Hello,

We rent out talking attractions for trade fairs and museums. We need a life-size animatronic head on a display bust, about 100 a year. Staff change weekly and visitors touch everything, so it must survive being pushed and twisted.

It needs ten driven movements: head turn, nod and lean; eyes sideways and up; each upper lid by itself; brows; mouth corners; jaw. Please give us at least 25° of turn and 20° of nod each way, 10° of lean and 15° of eye movement. The head should reach 100°/s and blink within 0.2 s. It speaks through its mouth, led by our phone app over radio. The face must feel like skin and come off by hand within a minute for cleaning. From behind, visitors should see the works.

Our plinths are 200 mm wide and 250 mm deep. Keep the height under 450 mm and the mass under 6 kg, and allow for a 0.15 kg wig. The head must also lift off and fit our unpowered figures. Their neck is a 25 mm post with a 12 mm socket, 22 mm deep, an M5 locking screw 11 mm below the rim, and nothing else to fix to. Our mains supplies give 6 V at 25 A through XT60 plugs; a normal show should draw no more than 36 W. Shows last an hour, then pause for half an hour, indoors and dry.

If the power is cut, the head must not drop. The front teeth may not bite with more than 20 N, and moving hard parts should leave the 25 mm that ISO 13854 asks for a finger.

We can pay €4,000 each, tooling included. Like others in your trade, you'll have a silicone room, machine tools, printers and an electronics bench, with outside firms for castings, mouldings, sheet work, welding, springs and plating.

Regards,
Head of Operations

The designer's answer:

## What the figures and the public ask

The figures offer only a socket, so every motor has to travel with the head. The bust is then a stand.

I estimate 1.15 kg above the nod axis, centred 65 mm above it and 12 mm ahead. At 25° of nod the weight acts 12 cos 25° + 65 sin 25° = 38 mm ahead, which asks 0.43 N m. The wig adds about 0.09 N m. At 15° of lean, head and wig ask about 0.26 N m. Reaching 120°/s in 0.1 s adds roughly 0.2 N m, and the wig 0.1 more.

## Main choices

| Question | Taken | Alternative, and why it loses |
|---|---|---|
| Motors | In the head | In the bust, with cables: no use on a figure |
| Nod and lean | Two servos side by side, driving both | One servo per axis: the same two servos give half the torque, as each works alone |
| Power cut | Balance spring | None: 0.52 N m at full nod, against an estimated 0.2 N m of drag in two dead servos |
| Face | Magnets | Glue: doesn't come off for cleaning |
| Skull and small plastic parts | Printed nylon | Moulded: 16 shapes at an assumed €3,000 per tool add €480 a head in the first year |
| Drives | Hobby servos | Industrial actuators: ten would take too much of €4,000 |

## A neck that can be twisted by hand

The shaft plugs into the socket and stands still. The yoke turns round it on two 608 bearings, 21 mm apart between centres. The upper outer ring is pressed against a shoulder. The lower one floats, so clamping the inner rings doesn't load the balls. Both neck servos stalled give 2 × 71 N × 29 mm = 4.1 N m, which puts 4.1/0.021 = 195 N on each bearing and 82 MPa on the 8 mm journal. Quenched and tempered, 42CrMo4 yields at 750 MPa or more, so the servos can't bend it. A push on the head against its stops loads the journal too, and that has to be worked out.

A cross joins yoke and head. Two rods run from servos under the head's floor to the yoke, 29 mm behind the nod axis. Moving together they nod; against each other they lean. Each pushes with 1.7 N m/24 mm = 71 N when its horn stands square to it, and with up to about 115 N at full nod and lean, so these links are M3.

Metal stops lie outside the controller's limits: 39° from the bust's front in turn, 26° in nod and 16° in lean. A twisting hand meets metal before the servo's own end.

The spring (0.8 mm wire, 27 coils, 0.83 N/mm) stretches from 32 to 52 mm at full nod. It pulls 17 N on a 30 mm lever, or 0.51 N m against 0.43.

## Torque at each axis

Ratios are the least in each range.

| Axis | Lasting / stall, N m | Asked |
|---|---|---|
| Turn | 0.65 / 2.0 | about 0.12 to accelerate |
| Nod | 1.12 / 3.5 | up to 0.2 after the spring, with a wig, plus acceleration |
| Lean | 0.75 / 2.3 | 0.26, plus acceleration |
| Eye pan, tilt | 0.14 / 0.42, 0.12 / 0.35 | friction only |
| Lids, each | 0.14 / 0.41 | skin fold, to be tested |
| Brows | 0.32 / 1.0 | skin, to be tested |
| Mouth corners | 0.19 / 0.56 | about 0.09, estimated |
| Jaw | 0.60 / 0.75 | skin, to be tested |

Without a limiter the jaw servo would bite with 0.5 × 3.76/0.054 = 35 N at the front teeth. Its horn is therefore a servo saver that gives at 0.2 N m, which leaves 14 N, and about 19 N with the mouth wide open, where the teeth's lever is shorter.

## Eyes and lids in little room

The 26.4 mm balls pan on 2 mm pins in one tilting gimbal, and a tie bar links them 18 mm behind their centres. A band swings over each ball with a 0.85 mm gap. Four magnet pairs couple it to a support bonded in the silicone lid, so the lid leaves with the face. Each band has its own micro servo, which allows a wink.

## A face that comes off

The skin is 2.4 mm of very soft silicone. Twelve magnet pairs of about 4 N hold it. Its magnets sit in pierced cups that are moulded in, which spreads the pull. Brows, mouth corners and chin have moulded-in anchors whose stems stand in notches. The notch takes the drag; a magnet only keeps the stem there.

A clear dome closes the back and shows the servos.

## Materials and processes

| Pieces | Material | Process and what it asks |
|---|---|---|
| Yoke, cross, head fork, cheek blocks, servo pillars | Aluminium 6061-T6 | Milled round an outline; holes in jigs |
| Round plate, bearing spacer | Aluminium 6061-T6 | Turned; the plate is then milled |
| Deck, bulkhead, turn plate and arm, dome tabs, panel | Aluminium 5052-H32 | Laser-cut, all flat |
| Neck shaft; post | 42CrMo4; 11SMnPb30 | Turned; shaft blackened, post zinc-plated |
| Base plate | Steel S235 | Laser-cut, powder-coated |
| Bushes | Phosphor bronze | Turned and reamed in one chucking |
| Balance spring | Spring steel | Wound |
| Skull, nape, eye mechanism, rockers, jaws, cups, anchors | PA12 | Powder printed; pivots reamed |
| Eye fronts, irises, teeth | Resin | Printed on a flat face |
| Face skin | Silicone, Shore 00-30 | Pressed over its inserts, cured at room temperature |
| Neck skin | Silicone, Shore 20A | Pressed and cured hot; tools 2.5% over size |
| Dome | PETG, 1.5 mm | Thermoformed, rims routed |
| Bust shell | HDPE, 4 mm | Rotation-moulded closed, then opened on the mill |
| Boards | FR4 | Reflowed |

Bought: five standard and five micro servos, ball links, bearings, magnets, speaker, connectors and screws.

## Leads across the neck

Only the supply cable and the turn servo's lead cross the neck. The other servo leads run to the controller behind the forehead. A keyed inlet, an 8 A slow fuse, a stop switch and the outlet sit in the bust's back panel. Grooves and slots let a servo slide out with its lead attached.

## Assembly and service

Base, post, shell and neck skin come first. Neck, eye unit, mouth and servo block are built on the bench, then joined to the frame. Nape, skull, face and dome follow. In service the face peels off by hand and four screws free the dome. A key through an 8 mm hole in the bust's back loosens the neck's locking screw.

On the plinth, four countersunk M5 screws hold the base plate. Their heads lie on its rim beside the shell, where an angled key reaches them; their length follows the plinth's top.

## Check against the brief

| Target | Verdict |
|---|---|
| Ten movements | Met |
| Survives pushing and twisting | Twisting: metal stops, to be tested once the strength of the turn stop's nose, on a 3 mm aluminium plate, is worked out. Pushing: missed. About 8 N sideways at the forehead tips a loose bust, so the base plate has four holes for M5 screws that hold it to the plinth. The plinth then needs holes too and must itself stand the push, as must the neck's M3 shoulder screws and 8 mm journal when the head is pushed against its stops; their strength has to be worked out |
| Turn 25°, nod 20°, lean 10° | Met: 30°, 25°, 15° at the worse side |
| Eyes 15° | Met: 22.5° aside, 20° up and down |
| 100°/s | Met: limit to be set at 120; at the worst end of the turn, with a ratio of about 2, the unloaded servo allows 430/2 = 215, and the ratios of nod and lean are lower |
| Blink 0.2 s | Missed: 45° at 368°/s is 0.12 s at best, unloaded, so shutting and opening take 0.24 s. The lids need servos that do more than 90 × 1.17/0.2 = 527°/s, to be tested with skin |
| Voice, app by radio | Speaker and radio fitted; to be tested |
| Feel of skin; face off in a minute | To be tested |
| Works visible | Met: clear dome |
| Plinth 200 × 250 mm | Met: base 176 × 204 mm; about 220 mm deep from the nose to the plug at the back |
| Under 450 mm | Met: 404 mm |
| Under 6 kg | Met: 5 kg estimated, 2.3 of it base plate |
| Wig 0.15 kg | Met: nod and lean together ask 0.2/1.12 + 0.26/0.75 = 0.53 of the neck servos' lasting torque |
| Fits the figures | Met: 11.96 mm plug, 20 mm long, for the 12 mm socket 22 mm deep, with a flat where the M5 screw meets it 11 mm down |
| 6 V, XT60 | Met: 6 V servos behind an XT60 inlet and an 8 A fuse, under the supply's 25 A |
| 36 W | Supply wired for 6 A × 6 V = 36 W; draw to be tested |
| One-hour shows | Servo heat to be tested |
| Head doesn't drop | Nod to be tested: under 0.1 N m is left over, but with a wig about 0.2 at a full nod up, as much as the dead servos' drag; lean missed: from a deep lean it may sink the last degrees. A friction disc on each axis of the cross has to hold head and wig in every pose without the servos' drag; its torque has to be worked out, and costs servo heat |
| Bite 20 N | About 14 to 19 N at the front; to be tested. A saver that gives above 0.2 × 20/19 = 0.21 N m would break the limit, so each has to be measured, or a weaker one chosen. At the back teeth it is 0.75/0.032 = 23 N or more |
| 25 mm for fingers | Missed: the mouth has to shut, though with limited force, and extreme poses leave an estimated 17 mm from jaw to flank, and 10 mm or less from nape to turn servo and open jaw to yoke, with neck skin between. The controller has to bar poses that bring the jaw within 25 mm of flank or yoke, and the nape's lower edge has to be soft silicone as far up as that gap asks; both limits have to be worked out |
| €4,000 | Not costed: parts, labour and tooling, shared over 100 a year, have to be added up before release; hobby servos, printed nylon and flat sheet serve it |

The narrow plinth costs stability. With the mass on the axis, a sideways push of about 49 N × 57/330 = 8 N at the forehead tips the bust unless it is screwed down. With two neck axes near their limits, the head also dents the soft neck. The lid supports and lashes depend on silicone adhesive and need a peel test.

## A head that still sinks and pinches

The model that follows has the holes for the plinth's screws, but none of the other cures yet: the neck's shoulder screws and journal are unproven against a push, only spring and gear drag hold the neck, nape and jaw can trap a finger, and the lid servos are too slow for a whole blink. All four hold up its release.

design.py (build123d, millimetres) builds the pieces and their assembly, and ends with product, the parts list, where each made piece names the folder of its shop programs. Its other words: bodies: what moves as one, the first standing still; joins: how the copies of a body hold; joints: a tree, each at 0 in the pose drawn; flexible: thin and springy; stops: copies that meet at the end of a range; loops: pins that close a linkage; followers: pushed along until they touch; springs: their two ends; order: each copy with the way it comes from, and how far; show: about six seconds of the product at work; bends: pressed aside as the other moves; limbs: a latch, tab or flap that bends as part of its piece; yearly: how many are made in a year; spec: the ratings, loads, sizes and flows of such a product; drives: what moves each axis; tools: tool points with their payload; harnesses: wires and cables with their ends, holds and runs, cut to length. Part 1 of 4:

FILE: design.py
"""Animatronic android head with ten driven axes, on its display bust."""

import functools
import math
from bisect import bisect
from collections import namedtuple

from build123d import *


# Sizes count from the neck's axis at eye height: +x is the robot's left, -y its front.
EYE_Z = 290  # eye line above the table
EYE_X, EYE_Y, EYE_R = 31, -68, 13.2
SIDES = (1, -1)
SKIN = 2.4
SKULL_OUT, SKULL_MID, SKULL_IN = SKIN + 0.2, SKIN + 1.2, SKIN + 2.2  # depths under the skin's outside
LID_PAD, LID_IN, LID_OUT = 15.2, 15.45, 16.5  # radii of the lid: the pad that is bonded to its support, its inside elsewhere, and its outside
PAD_HALF, PAD_TOP = 8, 8.6  # that pad, from the eye's centre
LIP_Z, MOUTH_HALF = -62, 25.5
CORNER_X, CORNER_D, BEAD_D, BEAD_T = 24, 2.2, 8, 1.5  # the lips' parting ends in round corners with a bead behind them, so that it can't tear on

# Head without its features. Rows: z, half width, y of the front, of the widest line and of the back, fullness.
HEAD_ROWS = [
    (-106.5, 3, -74, -70, -66, 2), (-105.5, 10, -81.5, -69, -54, 2), (-103, 18, -86.5, -65, -38, 2), (-99, 25, -89.5, -58, -20, 2),
    (-93, 33, -91, -48, 2, 1.95), (-84, 42.5, -91.3, -35, 26, 1.9), (-72, 51, -92.3, -24, 44, 1.95), (-60, 56.3, -93.3, -18, 56, 2.08),
    (-46, 59.8, -92.5, -15, 63, 2.33), (-32, 61.8, -90.3, -13, 67.5, 2.62), (-18, 62.6, -88.2, -12, 71, 2.74), (0, 62.6, -87.3, -11, 75, 2.65),
    (12, 62.5, -88.3, -11, 77, 2.6), (24, 62.5, -89.7, -11, 78, 2.57), (40, 62.4, -88.6, -11, 77, 2.47), (55, 61.2, -84, -12, 72, 2.35),
    (68, 57.8, -77.2, -14, 63, 2.25), (80, 51, -68.8, -17, 50, 2.15), (91, 38.8, -58.7, -21, 27, 2.08), (98.5, 25.5, -49.3, -25, 6, 2),
    (102.4, 12.5, -40, -27, -12, 2), (103.6, 3, -31, -28, -25, 2)]
# Ridge of the nose. Rows: z, height above the face, half width.
NOSE_ROWS = [(-49, 0, 7), (-45.5, 1.3, 7), (-43, 5.3, 8), (-40.5, 12.5, 10.5), (-37, 19.3, 13), (-32, 22.3, 14.8), (-26.5, 21, 15.3),
             (-19, 15, 14.8), (-10, 8.4, 13.8), (0, 3.4, 13), (8, 1.8, 14), (18, 0.8, 17), (32, 0, 20)]
# Lips. Rows: x, z of the upper border, of the parting and of the lower border, fullness of the upper and the lower lip.
LIP_ROWS = [(0, 9, -0.3, -13.6, 6, 6.4), (2.5, 9.6, -0.1, -13.6, 6, 6.5), (5.5, 10.2, 0.3, -13.4, 5.9, 6.6), (11, 8.8, 0.1, -12.2, 5.4, 6.1),
            (17, 5.6, -0.6, -9.2, 4.1, 4.3), (22, 2.4, -0.6, -4.6, 2.2, 2), (MOUTH_HALF, 0.9, -0.1, -1, 0.6, 0.4), (30, 1, 0.2, -0.4, 0, 0)]
# Brow arch. Rows: x, z, half height, relief.
BROW_ROWS = [(10.5, 17.5, 3.4, 0), (14, 18.3, 4, 0.5), (26, 21, 3.8, 0.55), (41, 24, 3.2, 0.6), (48, 21.5, 2.5, 0.7), (54, 16, 1.8, 0.5), (57, 13, 1.5, 0)]
# Eye opening, x and z: upper lid from the inner corner outward, then the lower lid back.
UPPER_LID = [(18, -2.3), (22.4, 1.9), (29, 4.6), (37, 4.2), (44.8, 0.6)]
LOWER_LID = [UPPER_LID[-1], (39.5, -3.8), (32, -5.6), (24, -4.5), UPPER_LID[0]]
EYE_CORNER_R = 0.8  # no tear starts from a round corner


def table(rows, at):
    """A row between the given ones, on smooth curves that never overshoot."""
    at = min(max(at, rows[0][0]), rows[-1][0])
    k = min(bisect(rows, at, key=lambda r: r[0]), len(rows) - 1) - 1
    step = lambda j: rows[j + 1][0] - rows[j][0]
    rate = lambda j, i: (rows[j + 1][i] - rows[j][i]) / step(j)

    def slope(j, i):
        if j in (0, len(rows) - 1):
            return rate(min(j, len(rows) - 2), i)
        p, q, u, v = rate(j - 1, i), rate(j, i), 2 * step(j) + step(j - 1), step(j) + 2 * step(j - 1)
        return (u + v) / (u / p + v / q) if p * q > 0 else 0

    h = step(k)
    t = (at - rows[k][0]) / h
    return [(1 + 2 * t) * (1 - t) ** 2 * rows[k][i] + t * (1 - t) ** 2 * h * slope(k, i)
            + t * t * (3 - 2 * t) * rows[k + 1][i] + t * t * (t - 1) * h * slope(k + 1, i) for i in range(1, len(rows[0]))]


def faired(rows, at, span=7):
    """The same, evened out over a span so that no row shows as a band."""
    span = min(span, (at - rows[0][0]) / 2.5, (rows[-1][0] - at) / 2.5)
    near = [table(rows, at + span * k / 2) for k in (-2, -1, 0, 1, 2)]
    return [sum(w * v for w, v in zip((1, 2, 3, 2, 1), column)) / 9 for column in zip(*near)]


def stations(rows):
    """Places from the first row to the last. Rows: place, step there."""
    out = [rows[0][0]]
    while out[-1] < rows[-1][0]:
        out.append(out[-1] + table(rows, out[-1])[0])
    return [out[0] + (v - out[0]) * (rows[-1][0] - out[0]) / (out[-1] - out[0]) for v in out]


def bell(*offsets):
    return math.exp(-sum(v * v for v in offsets))


def ramp(v, a, b):
    t = min(max((v - a) / (b - a), 0), 1)
    return t * t * (3 - 2 * t)


def blend(a, b, radius):
    """The greater of two heights, with a fillet where they cross."""
    return max(a, b) + max(radius - abs(a - b), 0) ** 3 / (6 * radius * radius)


def half_section(half, front, widest, back, full, shares, full_back=2.2):
    """Points (x, y) of a level section. Shares run from 0 at the front over 1 at the widest line to 2 at the back."""
    out = []
    for share in shares:
        depth, n = (widest - front, full) if share <= 1 else (back - widest, full_back)
        s, c = math.sin(share * math.pi / 2), math.cos(share * math.pi / 2)
        r = (abs(s) ** n + abs(c) ** n) ** (-1 / n)
        out.append((half * r * s, widest - depth * r * c))
    return out


def bone_relief(x, z):
    """Eye sockets, cheekbones and chin: skull and skin both have them."""
    return (-6.8 * bell((x - 20) / 11, (z - 1) / 11.5) - 2.2 * bell((x - 38) / 13, (z - 1.5) / 10) + 2.8 * bell((x - 33) / 17, (z + 31) / 18)
            - 0.8 * bell((x - 46) / 14, (z + 60) / 16) + 1.6 * bell(x / 15, (z + 92) / 9))


def nose_relief(x, z):
    high, half = faired(NOSE_ROWS, min(max(z, NOSE_ROWS[0][0]), NOSE_ROWS[-1][0]), 3)
    ridge = high * math.exp(-(x / (0.68 * half)) ** 2.3)
    wing = 7.5 * math.exp(-(((x - 8.6) / 6.4) ** 2 + ((z + 36) / (7.5 if z > -36 else 6.2)) ** 2) ** 1.6)
    return (ridge ** 2.5 + wing ** 2.5) ** 0.4


def lip_relief(x, z):
    top, parting, bottom, upper, lower = table(LIP_ROWS, x)
    v = z - LIP_Z - parting
    if v > 0:
        h = top - parting
        lip = upper * table([(0, 0.25), (0.2 * h, 0.68), (0.6 * h, 1), (0.95 * h, 0.9), (h + 1.8, 0.52), (h + 5, 0.24), (h + 13, 0)], v)[0]
    else:
        h = parting - bottom
        lip = lower * table([(0, 0.23), (0.16 * h, 0.72), (0.48 * h, 1), (0.82 * h, 0.78), (h + 0.6, 0.32), (h + 3.5, 0.08), (h + 8, 0)], -v)[0]
    philtrum = (0.35 * bell((x - 5) / 2.6) - 0.5 * bell(x / 3)) * bell((z - LIP_Z - 12.5) / 4)
    return lip + philtrum - 1.3 * bell((x - MOUTH_HALF) / 4.5, (z - LIP_Z) / 4) - 0.9 * bell(x / 16, (z - LIP_Z + 18) / 5)


def face_y(x, y, z):
    """The skin's outside over the point of the plain head."""
    arch, half, relief = table(BROW_ROWS, x)
    high = -y + bone_relief(x, z) + relief * math.exp(-((z - arch) / half) ** 4)
    if x < 40:
        high += nose_relief(x, z) + lip_relief(x, z)
    away = math.hypot((x - EYE_X) * 0.97, z)
    past = max(away - 14, 0)
    lid = math.sqrt(LID_OUT ** 2 - (away - past) ** 2) - 1.6 * past - 0.35 * past ** 2
    return -blend(high, -EYE_Y + lid, 2.5 + 2.5 * ramp(z, 3, -5) + 4 * ramp(x, 38, 48))


def head_point(x, y, z, share, shape):
    weight = ramp(share, 0.95, 0.6) * ramp(z, -106.5, -100)
    return Vector(x, y + (shape(x, y, z) - y) * weight if weight else y, z)


def closed(half_ring):
    """A whole ring, beginning at the back, from its left half."""
    return [Vector(-p.X, p.Y, p.Z) for p in half_ring[:0:-1]] + half_ring[:-1]


def head_rings(levels, shares, shape):
    return [closed([head_point(x, y, z, s, shape) for (x, y), s in zip(half_section(*faired(HEAD_ROWS, z), shares), shares)]) for z in levels]


def face_rings():
    levels = stations([(-106.5, 0.25), (-104, 1), (-95, 2.8), (-84, 2.8), (-76, 1.4), (-66, 1.1), (-62, 0.7), (-57, 1.1), (-42, 0.9), (-32, 1.6),
                       (-20, 2.5), (-10, 1.6), (12, 1.3), (27, 1.6), (40, 5), (80, 5), (96, 2.2), (102, 0.7), (103.6, 0.3)])
    return head_rings(levels, stations([(0, 0.014), (0.3, 0.016), (0.55, 0.022), (0.8, 0.05), (1.2, 0.12), (2, 0.2)]), face_y)


# Ear, in its own plane: u backward, v up. The outline starts at the front.
EAR_AT, EAR_FLARE, EAR_LEAN = (64.3, -7, -22), 25, 7
EAR_OUTLINE = [(-10, 0), (-9, 12), (-3, 24), (7, 29.5), (17, 26), (22.5, 15), (22.5, 2), (18.5, -10), (12.5, -19), (7, -26.5), (-1, -29), (-8, -23), (-10, -11)]
EAR_MIDDLE = (4, 0)
# Folds of the ear: height, half width, line.
EAR_FOLDS = [(2.6, 2.6, [(3, -12), (9, -8), (13, 0), (13, 9), (10, 19)]), (2, 1.9, [(13, 6), (8, 12), (2, 14)]),
             (2.6, 2.2, [(-5, 11), (-2, 6), (4, 3.5)]), (3.2, 3, [(-5.2, -1), (-4.8, -5.5)]), (1.8, 5, [(0, -21), (4, -18)])]


def distance_to(line, u, v):
    best = math.inf
    for (a, b), (c, d) in zip(line, line[1:]):
        t = min(max(((u - a) * (c - a) + (v - b) * (d - b)) / ((c - a) ** 2 + (d - b) ** 2), 0), 1)
        best = min(best, math.hypot(u - a - t * (c - a), v - b - t * (d - b)))
    return best


def ear_rings():
    """From the floor of the bowl out over the folds, round the rim, and down the back to the root."""
    outline = Edge.make_spline([Vector(*p) for p in EAR_OUTLINE], periodic=True)
    edge, middle = [outline @ (k / 48) for k in range(48)], Vector(*EAR_MIDDLE)
    flare, lean = math.radians(EAR_FLARE), math.tan(math.radians(EAR_LEAN))

    def placed(p, high):
        return Vector(EAR_AT) + Vector(p.X * math.sin(flare) + high * math.cos(flare) + p.Y * lean * ramp(p.X - p.Y, -34, -8), p.X * math.cos(flare) - high * math.sin(flare), p.Y)

    def height(p, inward):
        rim = 3.4 * math.exp(-(max(inward - 1.8, 0) / 3.7) ** 3) * ramp(p.Y + 0.9 * p.X, -12, 2)
        folds = sum((h * bell(distance_to(line, p.X, p.Y) / w)) ** 3 for h, w, line in EAR_FOLDS)
        bowl = (2 + 0.3 * max(p.X, -3)) * math.exp(-(((p.X - 3.5) / 7) ** 2 + ((p.Y + 1) / 9.5) ** 2) ** 2)
        return (rim ** 3 + folds) ** (1 / 3) - bowl - 3.8 * ramp(p.X, -3, -11)

    rings = []
    for share in stations([(0.04, 0.09), (0.5, 0.065), (1, 0.05)]):
        spots = [(middle + (e - middle) * share * (1 - 1.8 / (e - middle).length), e) for e in edge]
        rings.append([placed(p, height(p, (e - p).length) if rings else height(middle, 10)) for p, e in spots])
    for inward, drop in ((0.9, 0.25), (0.25, 0.9), (0, 1.9), (0.15, 3.2), (0.8, 4.6), (2, 5.9), (3.6, 7)):
        rings.append([placed(e + (way := (middle - e).normalized()) * inward, height(e + way * 1.8, 1.8) - drop) for e in edge])
    root = [Vector(51, EAR_AT[1] + 0.55 * e.X + 2, EAR_AT[2] + 0.62 * e.Y) for e in edge]
    last = rings[-1]
    for across, down in ((0.25, 0.08), (0.5, 0.2), (0.7, 0.38), (0.85, 0.58), (0.94, 0.8), (1, 1)):
        rings.append([Vector(p.X + (r.X - p.X) * down, p.Y + (r.Y - p.Y) * across, p.Z + (r.Z - p.Z) * across) for p, r in zip(last, root)])
    return rings


# Neck and chest. Rows as for the head. Throat and back of the neck curve in along the paths of chin and nape
TORSO_ROWS = [(-290, 150, -88, 5, 90, 2.3), (-250, 150, -87, 8, 89, 2.3), (-220, 150, -80, 10, 88, 2.3), (-190, 148, -67, 12, 84, 2.3),
              (-165, 142, -53, 13, 78, 2.2), (-148, 130, -43.5, 14, 71, 2.05), (-134, 110, -36, 14, 64, 1.8), (-121, 81, -33.5, 13, 56, 1.7),
              (-114, 61, -34, 10, 51, 1.85), (-107, 51.5, -35.5, 7, 47.5, 2), (-97, 44.3, -39, 4, 45.5, 2.1), (-87, 41.3, -42.5, 1, 47.5, 2.1),
              (-78, 41.8, -44, -2, 50, 2.1), (-66, 43, -43.8, -3, 50, 2.1), (-49, 41.8, -42, -2, 48.5, 2.1)]
COLLAR_ROWS = [(0, -149, 0), (6, -148, 0.8), (14, -145, 3.6), (35, -139, 3.2), (60, -136, 3.4), (90, -132, 2)]  # collarbone: x, z, relief


def chest_relief(x, z):
    level, relief = table(COLLAR_ROWS, x)
    tendon = 2.6 * bell((x - 9 - (z + 143) * 0.42) / 6.5) * ramp(z, -150, -136) * ramp(z, -85, -112)
    return relief * bell((z - level) / 6) + tendon - 2.5 * bell(x / 8, (z + 139) / 9) - 2 * bell((x - 40) / 16, (z + 128) / 6)


def torso_rings():
    shares = stations([(0, 0.03), (0.4, 0.055), (0.8, 0.1), (2, 0.16)])
    return [closed([Vector(x, y - chest_relief(x, z) * ramp(s, 0.95, 0.6), z) for (x, y), s in zip(half_section(*faired(TORSO_ROWS, z, 4), shares), shares)])
            for z in stations([(-290, 16), (-190, 12), (-155, 3.5), (-120, 2.6), (-100, 4), (-49, 7)])]


def lofted(rings):
    """A smooth solid through rings of points."""
    return Solid.make_loft([Wire([Edge.make_spline(r, periodic=True, parameters=list(range(len(r) + 1)))]) for r in rings])


def sunk(rings, depth):
    """The rings of the surface that lies so deep under these."""
    out = []
    for i, ring in enumerate(rings):
        below, above = rings[max(i - 1, 0)], rings[min(i + 1, len(rings) - 1)]
        new = [p - (ring[(k + 1) % len(ring)] - ring[k - 1]).cross(above[k] - below[k]).normalized() * depth for k, p in enumerate(ring)]
        level = sum(p.Z for p in new) / len(new)
        out.append([Vector(p.X, p.Y, level) for p in new] if i in (0, len(rings) - 1) else new)
    return out


def bone_y(x, y, z):
    return y - bone_relief(x, z)


@functools.cache
def bone_body(depth):
    """The head so deep under the skin's outside, without lips and lids."""
    levels = stations([(-106.5, 0.35), (-104, 1.4), (-95, 4), (-60, 5.5), (-45, 3), (-25, 3.5), (10, 5), (40, 7), (80, 6), (96, 3), (102, 1), (103.6, 0.4)])
    rings = sunk(head_rings(levels, stations([(0, 0.035), (0.55, 0.065), (1.2, 0.14), (2, 0.2)]), bone_y), depth)
    nose = lambda p: 20.3 * bell(p.X / (9.6 - 0.7 * depth), (p.Z + 30) / (20 if p.Z > -30 else 11.5 - 0.7 * depth)) * (p.Y < 0)
    return lofted([[p - Vector(0, nose(p), 0) for p in ring] for ring in rings])


@functools.cache
def nape_body(depth):
    """The back of the head so deep under the skin's outside, drawn down into a skirt that covers the neck's edge at a full nod down, and clears the neck at a full nod up."""
    shares = stations([(0, 0.14), (0.6, 0.08), (1.2, 0.05), (2, 0.1)])
    level = lambda z, share: z + 0.75 * blend(-30 - z, 0, 16) * ramp(share, 1.21, 1.45)
    rings = [closed([Vector(*half_section(*faired(HEAD_ROWS, level(z, s)), [s])[0], z) for s in shares]) for z in range(-90, 7, 6)]
    return lofted(sunk(rings, depth))


@functools.cache
def face_body():
    return lofted(face_rings())


@functools.cache
def ears():
    left = lofted(ear_rings())
    return left, left.mirror(Plane.YZ)


@functools.cache
def torso_body(depth):
    return lofted(sunk(torso_rings(), depth))


@functools.cache
def dome_body(depth):
    """The dome so deep under its outside, with a flat at each tab."""
    shares = stations([(0, 0.14), (2, 0.14)])
    levels = stations([(-14, 8), (80, 7), (105, 3), (112.5, 0.9), (114, 0.35)])
    body = lofted(sunk([closed([Vector(x, y, z) for x, y in half_section(*faired(DOME_ROWS, z), shares)]) for z in levels], depth))
    return body.cut(*[tab * block(-50, 50, -50, 50, DOME_WALL - depth, 20) for tab in TABS])


# ---------------------------------------------------------------- plain features

X, Y, Z = Vector(1, 0, 0), Vector(0, 1, 0), Vector(0, 0, 1)
ORIGIN = Vector(0, 0, 0)
PITCH = {2: 0.4, 2.5: 0.45, 3: 0.5, 4: 0.7, 5: 0.8}
LEAD_IN = 0.3
Bore = namedtuple("Bore", "kind at along d depth")  # kind: drill, ream, dowel (reamed, blind), sink (countersunk), tap (through) or blind (tapped)


def frame(origin, z_dir=Z, x_dir=None):
    return Location(Plane(origin, x_dir=x_dir, z_dir=z_dir))


def point(place, x=0, y=0, z=0):
    return (place * Pos(x, y, z)).position


def way(place, x=0, y=0, z=0):
    return point(place, x, y, z) - place.position


def block(x0, x1, y0, y1, z0, z1):
    return Solid.make_box(abs(x1 - x0), abs(y1 - y0), abs(z1 - z0), Plane((min(x0, x1), min(y0, y1), min(z0, z1))))


def peg(at, along, d, start, end):
    """A cylinder on the line through at, from start to end along it."""
    return Solid.make_cylinder(d / 2, end - start, Plane(Vector(at) + along * start, z_dir=along))


def taper(at, along, d0, d1, start, end):
    return Solid.make_cone(d0 / 2, d1 / 2, end - start, Plane(Vector(at) + along * start, z_dir=along))


def globe(radius, at=ORIGIN):
    return Solid.make_sphere(radius, Plane(at, x_dir=Y, z_dir=Z))


def outline(corners):
    """A face through corners (u, v), or (u, v, radius) where they are rounded."""
    face = Face(Wire.make_polygon([c[:2] for c in corners]))
    for u, v, radius in (c for c in corners if len(c) > 2):
        face = face.fillet_2d(radius, [face.vertices().sort_by_distance((u, v, 0))[0]])
    return face


def slab(plane, corners, start, end):
    """An outline in a plane, extruded from start to end along its normal."""
    return Solid.extrude(plane.offset(start) * outline(corners), plane.z_dir * (end - start))


def turned(profile):
    """A profile (radius, z) revolved about Z."""
    return Solid.revolve(Plane.XZ * outline(profile), 360, Axis.Z)


def both_sides(corners):
    return corners + [(-c[0], *c[1:]) for c in reversed(corners)]


def lead_in(at, along, d):
    """The chamfer at the mouth of a hole."""
    return taper(at, along, d + 2 * LEAD_IN, d - 2 * LEAD_IN, 0, 2 * LEAD_IN)


def bored(bores):
    """What drill, countersink and tap take away."""
    out = []
    for kind, at, along, d, depth in bores:
        out.append(peg(at, along, clearance(d) if kind == "sink" else d, 0, depth))
        if kind == "sink":
            out.append(taper(at, along, 2.24 * d, d, 0, 0.62 * d))
        if kind == "dowel":
            core, end = d - 0.2, depth + 0.5
            out += [lead_in(at, along, d), peg(at, along, core, depth, end), taper(at, along, core, 0, end, end + 0.3 * core)]
        if kind == "blind":
            core, end = d - PITCH[d], depth + 3 * PITCH[d]
            out += [peg(at, along, core, depth, end), taper(at, along, core, 0, end, end + 0.3 * core)]
    return out


def clearance(d):
    return {2: 2.4, 2.5: 2.9, 3: 3.4, 5: 5.5}[d]


def cut(*solids):
    for solid in solids:
        add(solid, mode=Mode.SUBTRACT)


def join(*solids):
    for solid in solids:
        add(solid)


def insert_hole(seat, d, depth):
    """For a heat-set insert whose face lies in the seat."""
    return seat * peg(ORIGIN, -Z, d + 1, 0, depth)


def skin_seat(surface, u, z, side=1):
    """The seat on the skin's inside under a point of a surface: its Z points outward, its X is level."""
    normal = (surface(u + 1, z) - surface(u - 1, z)).cross(surface(u, z + 1) - surface(u, z - 1)).normalized() * side
    return frame(surface(u, z) - normal * (SKIN + 0.1), normal, Z.cross(normal))


def under_skin(x, z):
    """The seat behind that point of the face."""
    def surface(x, z):
        half, front, widest, _, n = faired(HEAD_ROWS, z)
        forward = (1 - (abs(x) / half) ** n) ** (1 / n)
        p = head_point(abs(x), widest - (widest - front) * forward, z, math.atan2(abs(x) / half, forward) * 2 / math.pi, bone_y)
        return Vector(x, p.Y, z)
    return skin_seat(surface, x, z)


def beside_skin(side, y, z):
    """The seat behind that point of the head's side."""
    def surface(y, z):
        half, front, widest, _, n = faired(HEAD_ROWS, z)
        return Vector(side * half * (1 - abs((widest - y) / (widest - front)) ** n) ** (1 / n), y, z)
    return skin_seat(surface, y, z, side)


def under_neck(x, z, side):
    """The seat behind that point of the chest (side 1) or of the back (-1)."""
    def surface(x, z):
        half, front, widest, back, full = faired(TORSO_ROWS, z, 4)
        end, n = (front, full) if side > 0 else (back, 2.2)
        return Vector(x, widest + (end - widest) * (1 - (abs(x) / half) ** n) ** (1 / n), z)
    return skin_seat(surface, x, z, side)


def dome_tab(side, z):
    """The outer face of a tab at that height: Z outward, X backward."""
    def surface(y, z):
        half, front, widest, back, _ = faired(DOME_ROWS, z)
        depth, n = (widest - front, 2) if y < widest else (back - widest, 2.2)
        return Vector(side * half * (1 - (abs(y - widest) / depth) ** n) ** (1 / n), y, z)
    y = rim_y(z) + 4.5
    normal = (surface(y + 1, z) - surface(y - 1, z)).cross(surface(y, z + 1) - surface(y, z - 1)).normalized() * side
    return frame(surface(y, z) - normal * (TAB_FLAT + DOME_WALL), normal, RIM_PLANE.z_dir - normal * RIM_PLANE.z_dir.dot(normal))


def rim_y(z):
    """Where the face ends and the dome begins."""
    return RIM_Y - (z - DOME_Z) * math.tan(math.radians(RIM_LEAN))


# ---------------------------------------------------------------- sizes of the covers and the bust

RIM_Y, RIM_LEAN, DOME_Z, DOME_WALL, SEAM = 8, 23, -6, 1.5, 0.5
WASHER_SEAT = DOME_WALL + 0.2  # the formed wall at its thickest
RIM_PLANE = Plane((0, RIM_Y, DOME_Z), x_dir=X, z_dir=Y.rotate(Axis.X, RIM_LEAN))
RIM_LINE = [(7, 5), (13.5, -8), (15, -30), (8, -57), (-8, -73), (-32, -83.5), (-48, -92), (-58, -99.5), (-68, -112)]  # the skin's edge round the ear and under the jaw: y, z
DOME_ROWS = [(-14, 60.6, -85, -15, 67, 2), (0, 60.5, -85, -15, 76, 2), (15, 60.3, -85, -15, 82, 2), (35, 59.8, -85, -13, 85, 2), (50, 58.9, -84, -9, 83.5, 2),
             (68, 56.4, -78, -2, 76.5, 2), (84, 51.3, -63, 5, 67, 2), (93, 45.7, -52, 7, 59.5, 2), (102, 36.5, -36, 8.5, 49, 2), (109, 24, -19, 9.5, 36, 2),
             (113, 10.5, -2.5, 10, 21.5, 2), (114, 3, 6.5, 10, 13, 2)]
TAB_FLAT, TAB_T, TAB_SKULL, TAB_DOME, TAB_HOLE, TAB_SCREW_UP = 1.8, 3, -10, 6, 3.5, 2
TAB_OUTLINE = [(-15, -8.5, 4), (14, -8.5, 2.5), (14, 8.5, 2.5), (-15, 8.5, 4)]
TAB_BORES = [Bore("tap", (u, 0, 0), -Z, 3, TAB_T) for u in (TAB_SKULL, TAB_DOME)]
TABS = [dome_tab(s, z) for z in (10, 78) for s in SIDES]
RIM_ROUND, HEM_WIDE, HEM_FROM = 1.8, 2.5, 24  # the skin's edge is rounded; from the temples up it is a thick hem that hooks behind the skull
SKULL_LOW, CABLE_X = -24, -20
ORBIT_TRIM = [(-80, -16), (-57, -16, 15), (-57, 25, 15), (-80, 25)]  # y, z: it blunts the outer edge of the skull's eye cutout, over which the face is drawn on
# The nape reaches forward under the ears, where it backs the cheeks
NAPE_OUTLINE = [(RIM_Y + SEAM, DOME_Z - SEAM), (RIM_Y + SEAM, SKULL_LOW - SEAM), (-22, SKULL_LOW - SEAM, 2), (-22, -39, 5), (-40, -39, 5), (-40, -58, 8), (4, -65, 20), (100, -90),
                (100, DOME_Z - SEAM)]
NAPE_ROUND = 0.8  # of its lower edge, which brushes the neck
CABLE_REST = frame((CABLE_X, 64.3, -20), Y.rotate(Axis.X, 17), X)  # the tongue that the supply cable is tied to
MAGNET_D, MAGNET_T, THIN_T, SMALL_D, SMALL_T = 5, 1.5, 1, 3, 1.5
MAGNET_HOLE, SMALL_HOLE = MAGNET_D + 0.3, SMALL_D + 0.2
# Twelve pairs of 4 N hold the face. Its own magnets lie in cups that are moulded into it, and the pad round each cup seats in a dish of skull or nape
SECURING = [under_skin(0, 66), under_skin(0, 92), *(under_skin(s * x, z) for x, z in ((44, 44), (51, -25)) for s in SIDES),
            *(beside_skin(s, y, z) for y, z in ((-29, 52), (-17, -8)) for s in SIDES)]
NAPE_SECURING = [beside_skin(s, -19, -51) for s in SIDES]
CUP_GROOVE_LONG, CUP_GROOVE_HALF = 25, 4.5  # groove ahead of each dish at the sides
# Brows, mouth corners and chin are dragged by anchors. The pierced flange is moulded into the skin; the stem stands in a notch of its carrier, where a magnet keeps it with under 4 N
BROW_SEATS, SMILE_SEATS, CHIN_SEAT = [under_skin(s * 27, 25) for s in SIDES], [under_skin(s * 32, -54.5) for s in SIDES], under_skin(0, -89) * Pos(0, 0, -0.9)
ANCHOR_SEATS, CUP_SEATS = [*BROW_SEATS, *SMILE_SEATS, CHIN_SEAT], SECURING + NAPE_SECURING
FLANGE_D, FLANGE_T, STEM_ROOT, STEM_TIP, STEM_LONG, PAD_D, PAD_T, DRAG_D, DRAG_T = 13.5, 0.8, 7.6, 6, 2.9, 15, 0.8, 4, 1.5
FLANGE_HOLES, FLANGE_HOLE_D, FLANGE_HOLE_R = 10, 1.8, 4.9

BUST_TURN = -5
BUST = Rot(0, 0, BUST_TURN)
FOOT_T, BASE_T, BUST_WALL, BUST_ROUND = 3, 10, 4, 6
BUST_FOOT, BUST_TOP, NECK_FRONT, NECK_TOP, BIB_END, COLLAR_END = FOOT_T + BASE_T - EYE_Z, -117, -57, -53, -246, -146
FLANK_SPLAY = 0.16
FLANK_ROWS = [(-300, 62), (-282, 53), (-262, 46.5), (-240, 45.5), (-215, 49.5), (-194, 55), (-148, 68.5), (-120, 77), (-40, 98)]  # z, x at y = 0
BASE_OUTLINE = both_sides([(62, -102, 36), (88, 102, 36)])
BUST_SCREWS = [(s * x, y) for x, y in ((28, -68), (49, 68)) for s in SIDES]
FLOOR_OPENING = both_sides([(23, -62, 12), (42, 68, 12)])
# Under the soft neck the shell is cut away from flank to flank, so that nape and chin stay a finger's 25 mm from it at a full nod
NECK_OPENING, NECK_FLOOR = both_sides([(61, -36, 9), (68.5, 2, 40), (61, 62, 9)]), -131.5
THROAT, THROAT_Y = both_sides([(52, -162.5, 9), (74, -112, 9)]), -8
# Buttons are moulded inside the neck skin's bib, shoulders and back, and are pressed through holes of the shell
BUTTON_D, BUTTON_HEAD, BUTTON_LONG, BUTTON_TIP = 8, 10.4, BUST_WALL + 0.3, 3
BUTTONS = [under_neck(s * x, z, side) for x, z, side in ((41, -172, 1), (22, -234, 1), (71, -124.5, -1), (28, -137.5, -1)) for s in SIDES]
BUTTON_BORES = [Bore("drill", point(seat, z=0.5), way(seat, z=-1), BUTTON_D, BUST_WALL + 2) for seat in BUTTONS]
FEET = [(s * x, y) for x, y in ((48, -80), (68, 80)) for s in SIDES]
PLINTH_SCREWS = [(s * x, y) for x, y in ((58, -50), (72, 50)) for s in SIDES]  # on the rim beside the shell: they hold the base plate to the plinth, as a light push tips a loose bust
POST_D, POST_TOP, POST_SCREW_X, PLUG_D, PLUG_LONG, PLUG_FLAT, LOCK_Z = 25, -140, 6.5, 12, 20, 5, -11
POST_LONG = POST_TOP - BUST_FOOT
BASE_BORES = ([Bore("sink", (s * POST_SCREW_X, 0, 0), Z, 5, BASE_T) for s in SIDES] + [Bore("sink", (x, y, 0), Z, 3, BASE_T) for x, y in BUST_SCREWS]
              + [Bore("sink", (x, y, BASE_T), -Z, 5, BASE_T) for x, y in PLINTH_SCREWS])
POST_BORES = [Bore("blind", (s * POST_SCREW_X, 0, -POST_LONG), Z, 5, 10) for s in SIDES] + [Bore("tap", (0, POST_D / 2, LOCK_Z), -Y, 5, 7.5)]
PANEL_Y, PANEL_Z, PANEL_T, KEY_HOLE, MOUNT_HIGH = 81, -246, 2, 8, 3.6  # a sheet panel is screwed to a flat on the bust's back
PANEL_OUTLINE, PANEL_SCREWS = both_sides([(48, -21, 4), (48, 21, 4)]), [(s * 43.5, t * 16) for s in SIDES for t in SIDES]
PANEL_OPENING = both_sides([(38, PANEL_Z - 17, 5.5), (38, PANEL_Z + 17, 5.5)])
SOCKET_X, FUSE_X, SWITCH_X, FUSE_D, FUSE_TAGS = 30, 11, -9.5, 12, 30
SWITCH_OPENING = both_sides([(9.6, -6.45, 0.5), (9.6, 6.45, 0.5)])  # for a 19 x 13 rocker switch
SOCKET_W, SOCKET_H, SOCKET_PITCH, SOCKET_SCREW, SOCKET_TAGS, PLUG_ELBOW, PLUG_TAIL = 8.2, 15.6, 7.2, 12.5, 12, 17, 24  # XT60, which is keyed and takes no other adapter's plug
PANEL_BORES = [Bore("tap", (s * SOCKET_X, t * SOCKET_SCREW, 0), -Z, 2.5, PANEL_T) for s in SIDES for t in SIDES]

# ---------------------------------------------------------------- sizes of the mechanism

# A ball link's centre stands "up" above its seat, on a foot that its screw clamps. The three that carry the head are M3
Link = namedtuple("Link", "size d ball up top foot ring wide shank long gap flats nut_t screw")
LIGHT = Link("", 2, 5.8, 4.5, 2.5, 4.2, 8, 2.6, 4.2, 12.5, 6.5, 4, 1, "Pan screw M2x10, thread lock")
HEAVY = Link(" M3", 3, 7.8, 5.5, 3.3, 6.5, 11, 3.2, 5.6, 13.5, 7.5, 5.5, 1.5, "Button screw M3x12, thread lock")
# A servo's origin is on its output axis, in the face under its lugs; its body runs toward +X.
Servo = namedtuple("Servo", "name horn near far half below above boss lug lug_t holes hole_d teeth screw horn_z arms hub lead lead_way link horn_t rise")
STANDARD = Servo("Standard", "Turn", -10, 30, 10, 27, 9, 11, 7, 2.5, [(x, y) for x in (-14, 34) for y in (-5, 5)], 3.6, 25, 3, 17, (13, 18), 11, (-10.4, 0, -23), -1, HEAVY, 3.5, 0)
MICRO = Servo("Micro", "Micro", -6.5, 22.5, 6.5, 20, 7, 10, 5.5, 2, [(-9.5, 0), (25.5, 0)], 2.4, 24, 2.5, 15, (10, 14), 9, (22.9, 0, -16.5), 1, LIGHT, 2.5, 0)
LONG = STANDARD._replace(horn="Long", arms=(19, 24))  # the long horn reaches a full nod at a full lean
FAST = STANDARD._replace(name="Fast", horn="Standard", arms=(10, 14, 18), link=LIGHT, horn_t=2.5)
SAVER, SAVER_GIVES = FAST._replace(horn="Sprung", arms=(14, 18), hub=17, rise=3), 0.2  # the jaw's horn is a servo saver, whose spring gives at so many N m
SPLINE_D = 5.9
# A servo slides in and out with its fixed lead folded back: along a groove in a metal block, or through a slot in a printed wall, which a block then fills
GROOVE_W, GROOVE_DEEP, WALL_T, SLOT_HALF, SLOT_END, PILOT_D = 4.4, 2.3, 4.5, 2.6, 28, 1.7
PIN_D, PIN_TIGHT, PIN_CLOSE, PIN_FREE, REAM_TIGHT, REAM_CLOSE, REAM_FREE = 2, 1.98, 2.04, 2.09, 2, 2.05, 2.1  # holes as printed, and as reamed
PIN_HEAD = [(1.8, 0), (1.8, 1.2, 0.9), (0, 1.2)]
DOWEL_D, DOWEL_LONG, DOWEL_DEEP, DOWEL_SLIP = 2, 6, 3.5, 2.05  # dowels locate the frame's blocks: pressed in one piece, a slip fit in the other
KNURL_D = 2.08

# Neck
PIVOT = Vector(0, 0, -66)
EAR_IN, EAR_OUT, CROSS_HALF, CROSS_T = 11.5, 14.5, 10.4, 10
BUSH_D, BUSH_PRESS, BUSH_BORE, BUSH_FLANGE, BUSH_LONG = 6, 0.03, 4.05, 8, 3  # the bore closes by 0.02 when the bush is pressed in
SHOULDER_D, SHOULDER = 3.98, 5
YOKE_HALF, YOKE_LOW, YOKE_FLOOR, ANCHOR_Y, PLATE_T = 14, -120, -82, 29, 3
BEARING_D, BEARING_BORE, BEARING_W, BEARING_RING, SPACER_BORE, SPACER_LONG, SEAT_HOLE, SEAT_LEAD = 22, 8, 7, 12.5, 8.2, 14, 18, 0.4
STACK, FLOAT, JOURNAL_D = 2 * BEARING_W + SPACER_LONG, 0.2, BEARING_BORE - 0.01
# Two 608 bearings. The upper one is pressed against its shoulder and carries the head; the lower one's outer ring floats, and the plate only keeps it in.
SEAT_D, SLIP_D, SEAT_DEEP, BEARING_Z = BEARING_D - 0.01, BEARING_D + 0.01, STACK + FLOAT, YOKE_LOW + FLOAT
# A spring behind the cross pulls ever harder as the head nods down, so that the dead servos' gear drag holds it. From a deep lean it sinks onto the stop.
SPRING_LOW, SPRING_HIGH = Vector(0, 30, -49), Vector(0, 57, -16)
SPRING_WIRE, SPRING_D, SPRING_COILS, SPRING_FREE, SPRING_LONG = 0.8, 6.5, 27, 32, (SPRING_HIGH - SPRING_LOW).length
SPRING_POST_D, SPRING_POST_IN = 4, 8
# Hard stops, a degree past the controller's limits: the cross meets two pins in the yoke, and a heel of the fork meets the cross.
NOD_STOP, LEAN_STOP, STOP_D, STOP_LONG, STOP_Y = 26, 16, 3, 28, 4.5
STOP_Z = PIVOT.Z - ((CROSS_T + STOP_D) / 2 + STOP_Y * math.sin(math.radians(NOD_STOP))) / math.cos(math.radians(NOD_STOP))
YOKE_BACK, YOKE_LEDGE = ANCHOR_Y + 5, YOKE_FLOOR - SPRING_POST_IN
YOKE_OUTLINE = [(-YOKE_HALF, YOKE_LOW), (YOKE_HALF, YOKE_LOW), (YOKE_HALF, YOKE_LEDGE, 7), (YOKE_BACK, YOKE_LEDGE, 1.5), (YOKE_BACK, -62.2, 4.5), (-7, -58.5, 6), (-YOKE_HALF, -84, 6)]
YOKE_SCREWS = [(s * 10.75, t * 10.25) for s in SIDES for t in SIDES]
YOKE_BORES = ([Bore("blind", (x, y, YOKE_LOW), Z, 3, 6) for x, y in YOKE_SCREWS] + [Bore("ream", PIVOT + X * EAR_OUT, -X, BUSH_D, 2 * EAR_OUT)]
              + [Bore("tap", (s * EAR_OUT, ANCHOR_Y, PIVOT.Z), -X * s, HEAVY.d, EAR_OUT - EAR_IN) for s in SIDES]
              + [Bore("ream", (EAR_OUT, s * STOP_Y, STOP_Z), -X, STOP_D - 0.02, 2 * EAR_OUT) for s in SIDES] + [Bore("tap", (0, SPRING_LOW.Y, YOKE_FLOOR), -Z, SPRING_POST_D, SPRING_POST_IN)])
TURN_SERVO = frame((10, 25, YOKE_LOW - PLATE_T), -Z, -X)
TURN_PLATE_OUTLINE = both_sides([(15, -14.5, 3), (15, 4, 4), (27.5, 12, 4), (27.5, 34, 3), (20.5, 34, 1), (20.5, 14.5, 0.5)])
TURN_PLATE_BORES = [Bore("tap", point(TURN_SERVO, *h), Z, 3, PLATE_T) for h in STANDARD.holes]
ARM_T, ARM_R, ARM_ANGLE = 4, 24, -15
ARM_TIP = (X * ARM_R).rotate(Axis.Z, ARM_ANGLE)
ARM_BORES = [Bore("tap", ARM_TIP, Z, HEAVY.d, ARM_T)]
JOURNAL_Z = BEARING_Z - POST_TOP  # the shaft's zero is the top of the post
SHAFT_TOP, SHAFT_PLAY = JOURNAL_Z + STACK - 0.3, 0.04
# The turn's hard stops, so far to each side of the bust's front: a nose in the servo plate's hole meets a flat on the shaft's collar
TURN_STOP, COLLAR_TOP, STOP_FLAT_Z = 39, JOURNAL_Z - 0.7, JOURNAL_Z - FLOAT - PLATE_T - 1
SHAFT_PROFILE = [(3.5, SHAFT_TOP), (JOURNAL_D / 2, SHAFT_TOP - 0.5), (JOURNAL_D / 2, JOURNAL_Z), (5.75, JOURNAL_Z), (5.75, COLLAR_TOP), (7.8, COLLAR_TOP), (8, COLLAR_TOP - 0.2), (8, ARM_T),
                 ((PLUG_D - SHAFT_PLAY) / 2, ARM_T), ((PLUG_D - SHAFT_PLAY) / 2, 1 - PLUG_LONG), (5, -PLUG_LONG)]
SHAFT_BORE = Bore("blind", (0, 0, SHAFT_TOP), -Z, 5, 10)
CROSS_BORES = [Bore("blind", w * CROSS_HALF, -w, 3, 6) for w in (X, -X, Y, -Y)]

# Frame
DECK_LOW, DECK_TOP, DECK_FRONT = -14, -11, -38
NECK_SERVO_Y = ANCHOR_Y - STANDARD.horn_z - HEAVY.up
NECK_SERVOS = [frame((s * 37.5, NECK_SERVO_Y, -28), Y, -X * s) for s in SIDES]
FORK_HALF, FORK_SCREWS, FORK_DOWELS, CROTCH_Z, HEEL_HALF = 7.2, [(0, -8.5), (0, 0)], [(-4.5, -12), (4.5, 4)], -54, 4
HEEL_Z = PIVOT.Z + (CROSS_T / 2 + FORK_HALF * math.sin(math.radians(LEAN_STOP))) / math.cos(math.radians(LEAN_STOP))
FORK_OUTLINE = [(-EAR_OUT, DECK_LOW), (-EAR_OUT, -72), *both_sides([(-EAR_IN, -72), (-EAR_IN, CROTCH_Z, 3.5), (-HEEL_HALF, CROTCH_Z, 3.5), (-HEEL_HALF, HEEL_Z)]),
                (EAR_OUT, -72), (EAR_OUT, -49, 3), (NECK_SERVO_Y, -42, 3.5), (NECK_SERVO_Y, DECK_LOW)]
FORK_BORES = ([Bore("blind", (x, y, DECK_LOW), -Z, 3, 6) for x, y in FORK_SCREWS] + [Bore("ream", PIVOT + Y * EAR_OUT, -Y, BUSH_D, 2 * EAR_OUT)]
              + [Bore("blind", point(servo, *h), -Y, 3, 6.5) for servo in NECK_SERVOS for h in STANDARD.holes[2:]]
              + [Bore("dowel", (x, y, DECK_LOW), -Z, DOWEL_D, DOWEL_DEEP) for x, y in FORK_DOWELS])
JAW_HINGE, CHEEK_X, CHEEK_T = Vector(0, -28, -29), 51.5, 6.6
CHEEK_SCREWS, CHEEK_DOWELS, CHEEK_FRONT, HANGER_Z, JAW_BUSH, JAW_SHOULDER = (-38, -6.5), (-33.5, -2.2), -42, -27, 6, 8
TEMPLE_SEATS = [frame((s * (CHEEK_X + CHEEK_T / 2), 1.8, -18.3), X * s) for s in SIDES]  # they lead a push on skull or dome into the frame
CHEEK_OUTLINE = [(CHEEK_FRONT, DECK_LOW), (CHEEK_FRONT, -32, 3), (-34, -38, 3), (NECK_SERVO_Y, -38), (NECK_SERVO_Y, DECK_LOW), (-11, DECK_LOW), (-11, -33, 3.5), (-22, -33, 3.5), (-22, DECK_LOW)]
CHEEK_BORES = ([Bore("blind", (0, y, DECK_LOW), -Z, 3, 6) for y in CHEEK_SCREWS] + [Bore("ream", JAW_HINGE + X * CHEEK_T / 2, -X, BUSH_D, CHEEK_T)]
               + [Bore("blind", (0, CHEEK_FRONT, HANGER_Z), Y, 3, 6), Bore("tap", TEMPLE_SEATS[0].position - X * CHEEK_X, -X, 3, CHEEK_T)]
               + [Bore("blind", point(NECK_SERVOS[0], *h) - X * CHEEK_X, -Y, 3, 6.5) for h in STANDARD.holes[:2]]
               + [Bore("dowel", (0, y, DECK_LOW), -Z, DOWEL_D, DOWEL_DEEP) for y in CHEEK_DOWELS])
CHEEK_GROOVES = [[Vector(s * CHEEK_T / 2, NECK_SERVO_Y + y, NECK_SERVOS[0].position.Z) for y in (4, STANDARD.lead[2])] for s in SIDES]  # in both faces, as one block serves either side
DISC_Y, DISC_D, DISC_FLOOR, DISC_TOP, CHANNEL, LUG_X = 30, 66, 7, 16, 20.5, 17.5
DISC_SEAM_W, DISC_SEAM_DEEP = 0.5, 0.3  # a seam runs round the plate under its two lands
DISC_POCKET, DISC_POCKET_DEEP = both_sides([(26, -15, 5.5), (30.5, 0, 20), (26, 15, 5.5)]), 13
DISC_SCREWS, DISC_DOWELS = [(-20.5, 10), (20.5, 10), (12, 3)], [(-6, 5), (13, 11)]
DISC_STUDS = [(-24, 20), (-24, 30)]  # two screws stand on the channel's floor, each locked by a nut
JAW_SERVO = frame((LUG_X, DISC_Y - 10, DISC_FLOOR + STANDARD.half + 0.1), X, Y)
BROW_SERVO = frame((-LUG_X, DISC_Y + 10, 40), -X, -Y)
PILLAR_T, PILLAR_SCREW_X, PILLAR_DOWEL_X, PILLAR_DOWEL_Y, PILLAR_END = 7, -13.5, 1.25, -1.2, 4
LEAD_X, _, LEAD_Z = point(JAW_SERVO, *STANDARD.lead)
PILLAR_YS = [DISC_Y + s * (CHANNEL + PILLAR_T / 2) for s in SIDES]
PILLAR_OUTLINE = [(-LUG_X, DISC_TOP), (LEAD_X - 4, DISC_TOP), (LEAD_X - 4, 23, 3.5), (LEAD_X + 4, 23, 3.5), (LEAD_X + 4, DISC_TOP), (PILLAR_END, DISC_TOP), (PILLAR_END, 50, 2), (-LUG_X, 50)]
PILLAR_BORES = ([Bore("blind", (PILLAR_SCREW_X, 0, DISC_TOP), Z, 3, 7), Bore("dowel", (PILLAR_DOWEL_X, PILLAR_DOWEL_Y, DISC_TOP), Z, DOWEL_SLIP, DOWEL_DEEP)]
                + [Bore("blind", (-LUG_X, 0, BROW_SERVO.position.Z + y), X, 3, 6.5) for _, y in STANDARD.holes[:2]])
PILLAR_GROOVES = [[Vector(x, s * PILLAR_T / 2, z) for x in (PILLAR_END + 4, end)] for s, end, z in ((1, LEAD_X, LEAD_Z), (-1, -LUG_X - 4, BROW_SERVO.position.Z))]
PILLAR_SCREW_Z = DISC_TOP - 10
DISC_BORES = ([Bore("blind", (x, y, DECK_TOP), Z, 3, 6) for x, y in DISC_SCREWS]
              + [Bore("drill", (PILLAR_SCREW_X, y, DECK_TOP), Z, clearance(3), DISC_TOP - DECK_TOP) for y in PILLAR_YS]
              + [Bore("blind", point(JAW_SERVO, *h), -X, 3, 6.5) for h in STANDARD.holes[::2]]
              + [Bore("dowel", (x, y, DECK_TOP), Z, DOWEL_D, DOWEL_DEEP) for x, y in DISC_DOWELS] + [Bore("dowel", (PILLAR_DOWEL_X, y + PILLAR_DOWEL_Y, DISC_TOP), -Z, DOWEL_D, DOWEL_DEEP) for y in PILLAR_YS]
              + [Bore("blind", (0, SPRING_HIGH.Y, DECK_TOP), Z, SPRING_POST_D, SPRING_POST_IN + 1.5)]
              + [Bore("tap", (x, y, DISC_FLOOR), -Z, 3, DISC_FLOOR - DECK_TOP - DISC_POCKET_DEEP) for x, y in DISC_STUDS])

# Eyes, brows and mouth
EYES = [Vector(s * EYE_X, EYE_Y, 0) for s in SIDES]
EYE_GAP = 0.9  # between ball and lid: the play of their pivots takes 0.4 of it at most, and the error of two prints 0.4
LID_SPLAY, LID_EDGE, LID_JOINT, BAND_IN, BAND_HUB, BAND_OUT, LUG_IN, LUG_OUT = 25, 29, 114, EYE_R + EYE_GAP, 16.1, 18.8, 16.3, 19.2
LIDS = [Pos(eye) * Rot(0, 0, s * LID_SPLAY) for s, eye in zip(SIDES, EYES)]
LID_FACE, COUPLING = Rot(90 - LID_JOINT, 0, 0), -1  # the band lies in its XZ plane, and meets the support on a flat face at that y
ARCH_HALF, ARCH_T, ARCH_R, HUB_ROOM, EDGE_DROP, LID_SHUT = 9.3, 1.9, 16.6, 8, 2.2, 45

ARCH_BEVEL = [(5, 3.6), (10.3, 0.8), (20, 0.8), (20, 3.6)]  # off the band's outer back corner, where the eye's arm and the tie bar pass
# Four pairs of magnets, sunk under that face, hold the support with 2.6 N in all. Two cones of 45 degrees centre it, and let it go along the face's way out.
LID_MAGNET_D, LID_MAGNET_T, LID_POCKET, CONE_D, CONE_HIGH = 2, 1, 1.1, 2.4, 0.7
# The lid's crease is a fold 5.5 deep, which pays out the 12 mm of a blink. Its Z points out of the fold.
FOLDS, FOLD_R, FOLD_GAP, FOLD_WALL, FOLD_FLOOR, FOLD_SPAN = [lid * Rot(130, 0, 0) for lid in LIDS], 16.7, 0.7, 0.85, -2.2, 96
# The frame's left lug runs between a boss of the gimbal and the tilt pin's head. The pin is pushed home on a feeler, and a set screw keeps that end play.
TILT_LOCK, GIMBAL_HALF, TILT_LUG_IN, TILT_LUG_OUT, END_PLAY = frame((0, EYE_Y - 5.6, 0), -Y), 3.5, 4, 8, 0.1
TILT_BORE = Bore("drill", (TILT_LUG_IN - END_PLAY / 2, EYE_Y - 0.1, 0), -X, PIN_D + 0.2, 2 * TILT_LUG_IN)  # set forward, so that the screw seats the pin on the eyes' axis
EYE_PIN = Bore("dowel", -Z * EYE_R, Z, PIN_TIGHT, EYE_R + 4.6)
LID_MAGNETS, LID_CONES = ([LID_FACE * Rot(0, s * a, 0) * frame((0, COUPLING, ARCH_R), Y) for s in SIDES for a in angles] for angles in ((5.3, 15.9), (26.5,)))
LID_SEATS = [frame((s * 31.5, -54.6, 17.4), X * s) for s in SIDES]
EYE_SPLIT, EYE_MAGNET_X, IRIS_D, IRIS_Y, PUPIL_D, PAN_ARM = -4, 9.6, 12, -10.7, 3.4, 18
EYE_PEGS, EYE_PEG_D, EYE_PEG_LONG = [(0, EYE_SPLIT, s * 9.4) for s in SIDES], 2.4, 1.2  # they centre the front half on the rear one
TIE_Y = EYE_Y + PAN_ARM
TIE_SEAT, TILT_SEAT = frame((-17, TIE_Y + 1.3, 1.8), Y), frame((GIMBAL_HALF, EYE_Y, 14), X)
PAN_SERVO = frame((30, -28.5, DECK_LOW - MICRO.lug_t), Z, -X)
TILT_SERVO = frame((-11.5, -30.5, 5), X, Z)
LID_SERVOS = [frame((s * 21, -14.5, 5), X * s, Z) for s in SIDES]
SMILE_SERVO = frame((-13.5, -59, -28), -X, Y)
BROW_HINGE, BROW_SEAT = Vector(0, -54, 26), frame((-28.5, -54, 62), -X)
SMILE_HINGE, SMILE_HALF = Vector(0, -53, -55), 28.5
SMILE_SEAT = frame((-SMILE_HALF, -69, -55.5), -X)
JAW_SEAT, JAW_OUT = frame((43.5, -15, 37.5), -X), CHEEK_X - CHEEK_T / 2 - 1.1
TOWER_IN, TOWER_OUT, BULKHEAD_Y, BULKHEAD_T = 44, 50, -44, 2
SKULL_SEATS = [frame((s * TOWER_OUT, -48, z), X * s) for s in SIDES for z in (0, 39)]
BULKHEAD_SCREWS = [(s * 47, z) for s in SIDES for z in (33, 45)]
FRAME_TOP, FRAME_SCREWS, TOWER_SCREWS, NAPE_SCREWS = -8, [(s * 13, -8) for s in SIDES], [(s * 45.5, -47.5) for s in SIDES], [(s * 42, 29) for s in SIDES]
PALATE_LOW, PALATE_TOP, SPEAKER_Y, SPEAKER_D, SHELF_Z, ARCH_Y = -49, -46, -67, 28, -77, -60
BOARD_AT, BOARD_W, BOARD_H, BOARD_T, STANDOFF = frame((5, -38, 56), Y, -X), 66, 42, 1.6, 6
BOARD_HOLES = [(s * (BOARD_W / 2 - 3.5), t * (BOARD_H / 2 - 3.5)) for s in SIDES for t in SIDES]
CHANNELS = ("left neck", "brow", None, None, "left lid", "right lid", "jaw", "turn", "pan", "smile", "right neck", "tilt")  # from the robot's left; two are spare
CHANNEL_PITCH, CHANNEL_V = 3.81, -10
AMP_AT, AMP_W = frame((-28, 3.5, 30), -X, -Y), 22
AMP_HOLES = [(AMP_W / 2 - 3, t * (AMP_W / 2 - 3)) for t in SIDES]
BULKHEAD_OUTLINE = [(-50, 29.5, 2), (50, 29.5, 2), (50, 48.5, 2), (38.5, 54, 4), (38.5, 77.5, 4), (-28.5, 77.5, 4), (-28.5, 48.5, 4), (-50, 48.5, 2)]
BULKHEAD_WINDOW = [(-19, 43, 4), (32, 43, 4), (32, 69, 4), (-19, 69, 4)]
DECK_OUTLINE = both_sides([(36, DECK_FRONT, 1.5), (36, -52, 2), (50, -52, 2), (54.8, -41, 3), (54.8, -30.5, 1), (48.2, -30.5, 1), (48.2, -34.5, 0.5), (42.4, -34.5, 1), (42.4, -11, 1.5),
                           (55, -11, 1), (55, 7, 6), (47, 34, 3), (36, 34, 3), (36, 15, 3)])
PAN_WINDOW = [(*tuple(point(PAN_SERVO, x, y))[:2], 0.5) for x, y in ((-7, -7), (23, -7), (23, 7), (-7, 7))]
DECK_HOLES = DISC_SCREWS + FRAME_SCREWS + TOWER_SCREWS + NAPE_SCREWS + [(s * CHEEK_X, y) for s in SIDES for y in CHEEK_SCREWS]
DECK_BORES = ([Bore("sink", (x, y, DECK_TOP), -Z, 3, PLATE_T) for x, y in FORK_SCREWS]
              + [Bore("tap", point(PAN_SERVO, x, y, MICRO.lug_t + PLATE_T), -Z, 2, PLATE_T) for x, y in MICRO.holes]
              + [Bore("ream", (x, y, DECK_TOP), -Z, DOWEL_SLIP, PLATE_T) for x, y in FORK_DOWELS + DISC_DOWELS + [(s * CHEEK_X, y) for s in SIDES for y in CHEEK_DOWELS]])
SPIGOTS, SPIGOT_HOLE = [(s * 41, -41.5) for s in SIDES], 4  # of the eye frame: one in a hole of the deck, one in a slot


# ---------------------------------------------------------------- skin and covers

def face_zone():
    """All that lies ahead of the skin's edge."""
    with BuildPart() as part:
        with BuildSketch(Plane.YZ):
            with BuildLine():
                Spline((rim_y(24), 24), *RIM_LINE, tangents=[(rim_y(0) - rim_y(1), -1), (-1, -1.6)])
                Polyline(RIM_LINE[-1], (RIM_LINE[-1][0], -140), (-140, -140), (-140, 140), (rim_y(140), 140), (rim_y(24), 24))
            make_face()
        extrude(amount=120, both=True)
    return part.part


def lid_folds(wall, end):
    """The gap of each lid's fold, with so thick a wall round it."""
    with BuildPart() as part:
        with BuildSketch(Plane.XY.offset(FOLD_FLOOR - wall)):
            SlotArc(Edge.make_circle(FOLD_R, start_angle=90 - FOLD_SPAN / 2, end_angle=90 + FOLD_SPAN / 2), FOLD_GAP + 2 * wall)
        extrude(amount=end - FOLD_FLOOR + wall)
        fillet(part.edges().group_by(Axis.Z)[0], wall + FOLD_GAP / 2 - 0.1)
    return [fold * part.part for fold in FOLDS]


def hem_zone(more=0):
    """The hem leaves a gap at each upper tab."""
    ahead, low = HEM_WIDE + more, HEM_FROM - more
    strip = slab(Plane.YZ, [(rim_y(low) - ahead, low), (40, low), (40, 130), (rim_y(130) - ahead, 130)], -90, 90)
    return strip.cut(*[tab * block(-20, 5, more - 9.5, 9.5 - more, -6, 12) for tab in TABS[2:]])


def face_openings():
    """Eyes, the parting of the lips, and nostrils."""
    with BuildSketch(Plane.XZ.offset(60)) as openings:
        for s in SIDES:
            with BuildLine():
                for lid in (UPPER_LID, LOWER_LID):
                    Spline([(s * x, z) for x, z in lid])
            make_face()
        fillet(openings.vertices(), EYE_CORNER_R)
        with BuildLine():
            across = [CORNER_X * k / 8 for k in range(-8, 9)]
            lips = [Spline([(x, LIP_Z + table(LIP_ROWS, abs(x))[1] + s * (0.35 + 0.45 * bell(x / 15))) for x in across]) for s in SIDES]
            for end in (0, 1):
                Line(lips[0] @ end, lips[1] @ end)
        make_face()
        with Locations([(s * CORNER_X, LIP_Z + table(LIP_ROWS, CORNER_X)[1]) for s in SIDES]):
            Circle(CORNER_D / 2)
    nostril = Solid.make_sphere(1).transform_geometry(Matrix([[2.2, 0, 0, 0], [0, 3.6, 0, 0], [0, 0, 3.2, 0], [0, 0, 0, 1]]))
    return [Solid.extrude(f, -Y * 50) for f in openings.sketch.faces()] + [Pos(s * 7.4, -99.2, -40.8) * Rot(0, 0, -s * 38) * nostril for s in SIDES]


def face_room():
    """The skin's inside: hollows and folds behind the lids, hem, beads, and the pads round cups and anchors."""
    hollows = [globe(LID_IN, eye).cut(Pos(eye) * block(-PAD_HALF, PAD_HALF, -20, 0, 2, PAD_TOP).cut(globe(LID_PAD))) for eye in EYES]
    pads = [seat * taper(ORIGIN, Z, PAD_D, PAD_D + 2, -PAD_T, 1.2) for seat in ANCHOR_SEATS + CUP_SEATS]
    pegs = [seat * peg(ORIGIN, Z, MAGNET_D + 1, -2, FLANGE_T / 2) for seat in CUP_SEATS]  # they keep the cups' pockets free
    beads = [under_skin(s * (CORNER_X + 1), LIP_Z) * taper(ORIGIN, Z, BEAD_D - 2, BEAD_D + 1, -BEAD_T, 0.8) for s in SIDES]
    with BuildPart() as part:
        add(bone_body(SKIN))
        cut(hem_zone().cut(bone_body(SKULL_IN)), lid_folds(FOLD_WALL, 7) + pads, beads)
        add(hollows + pegs)
    return part.part
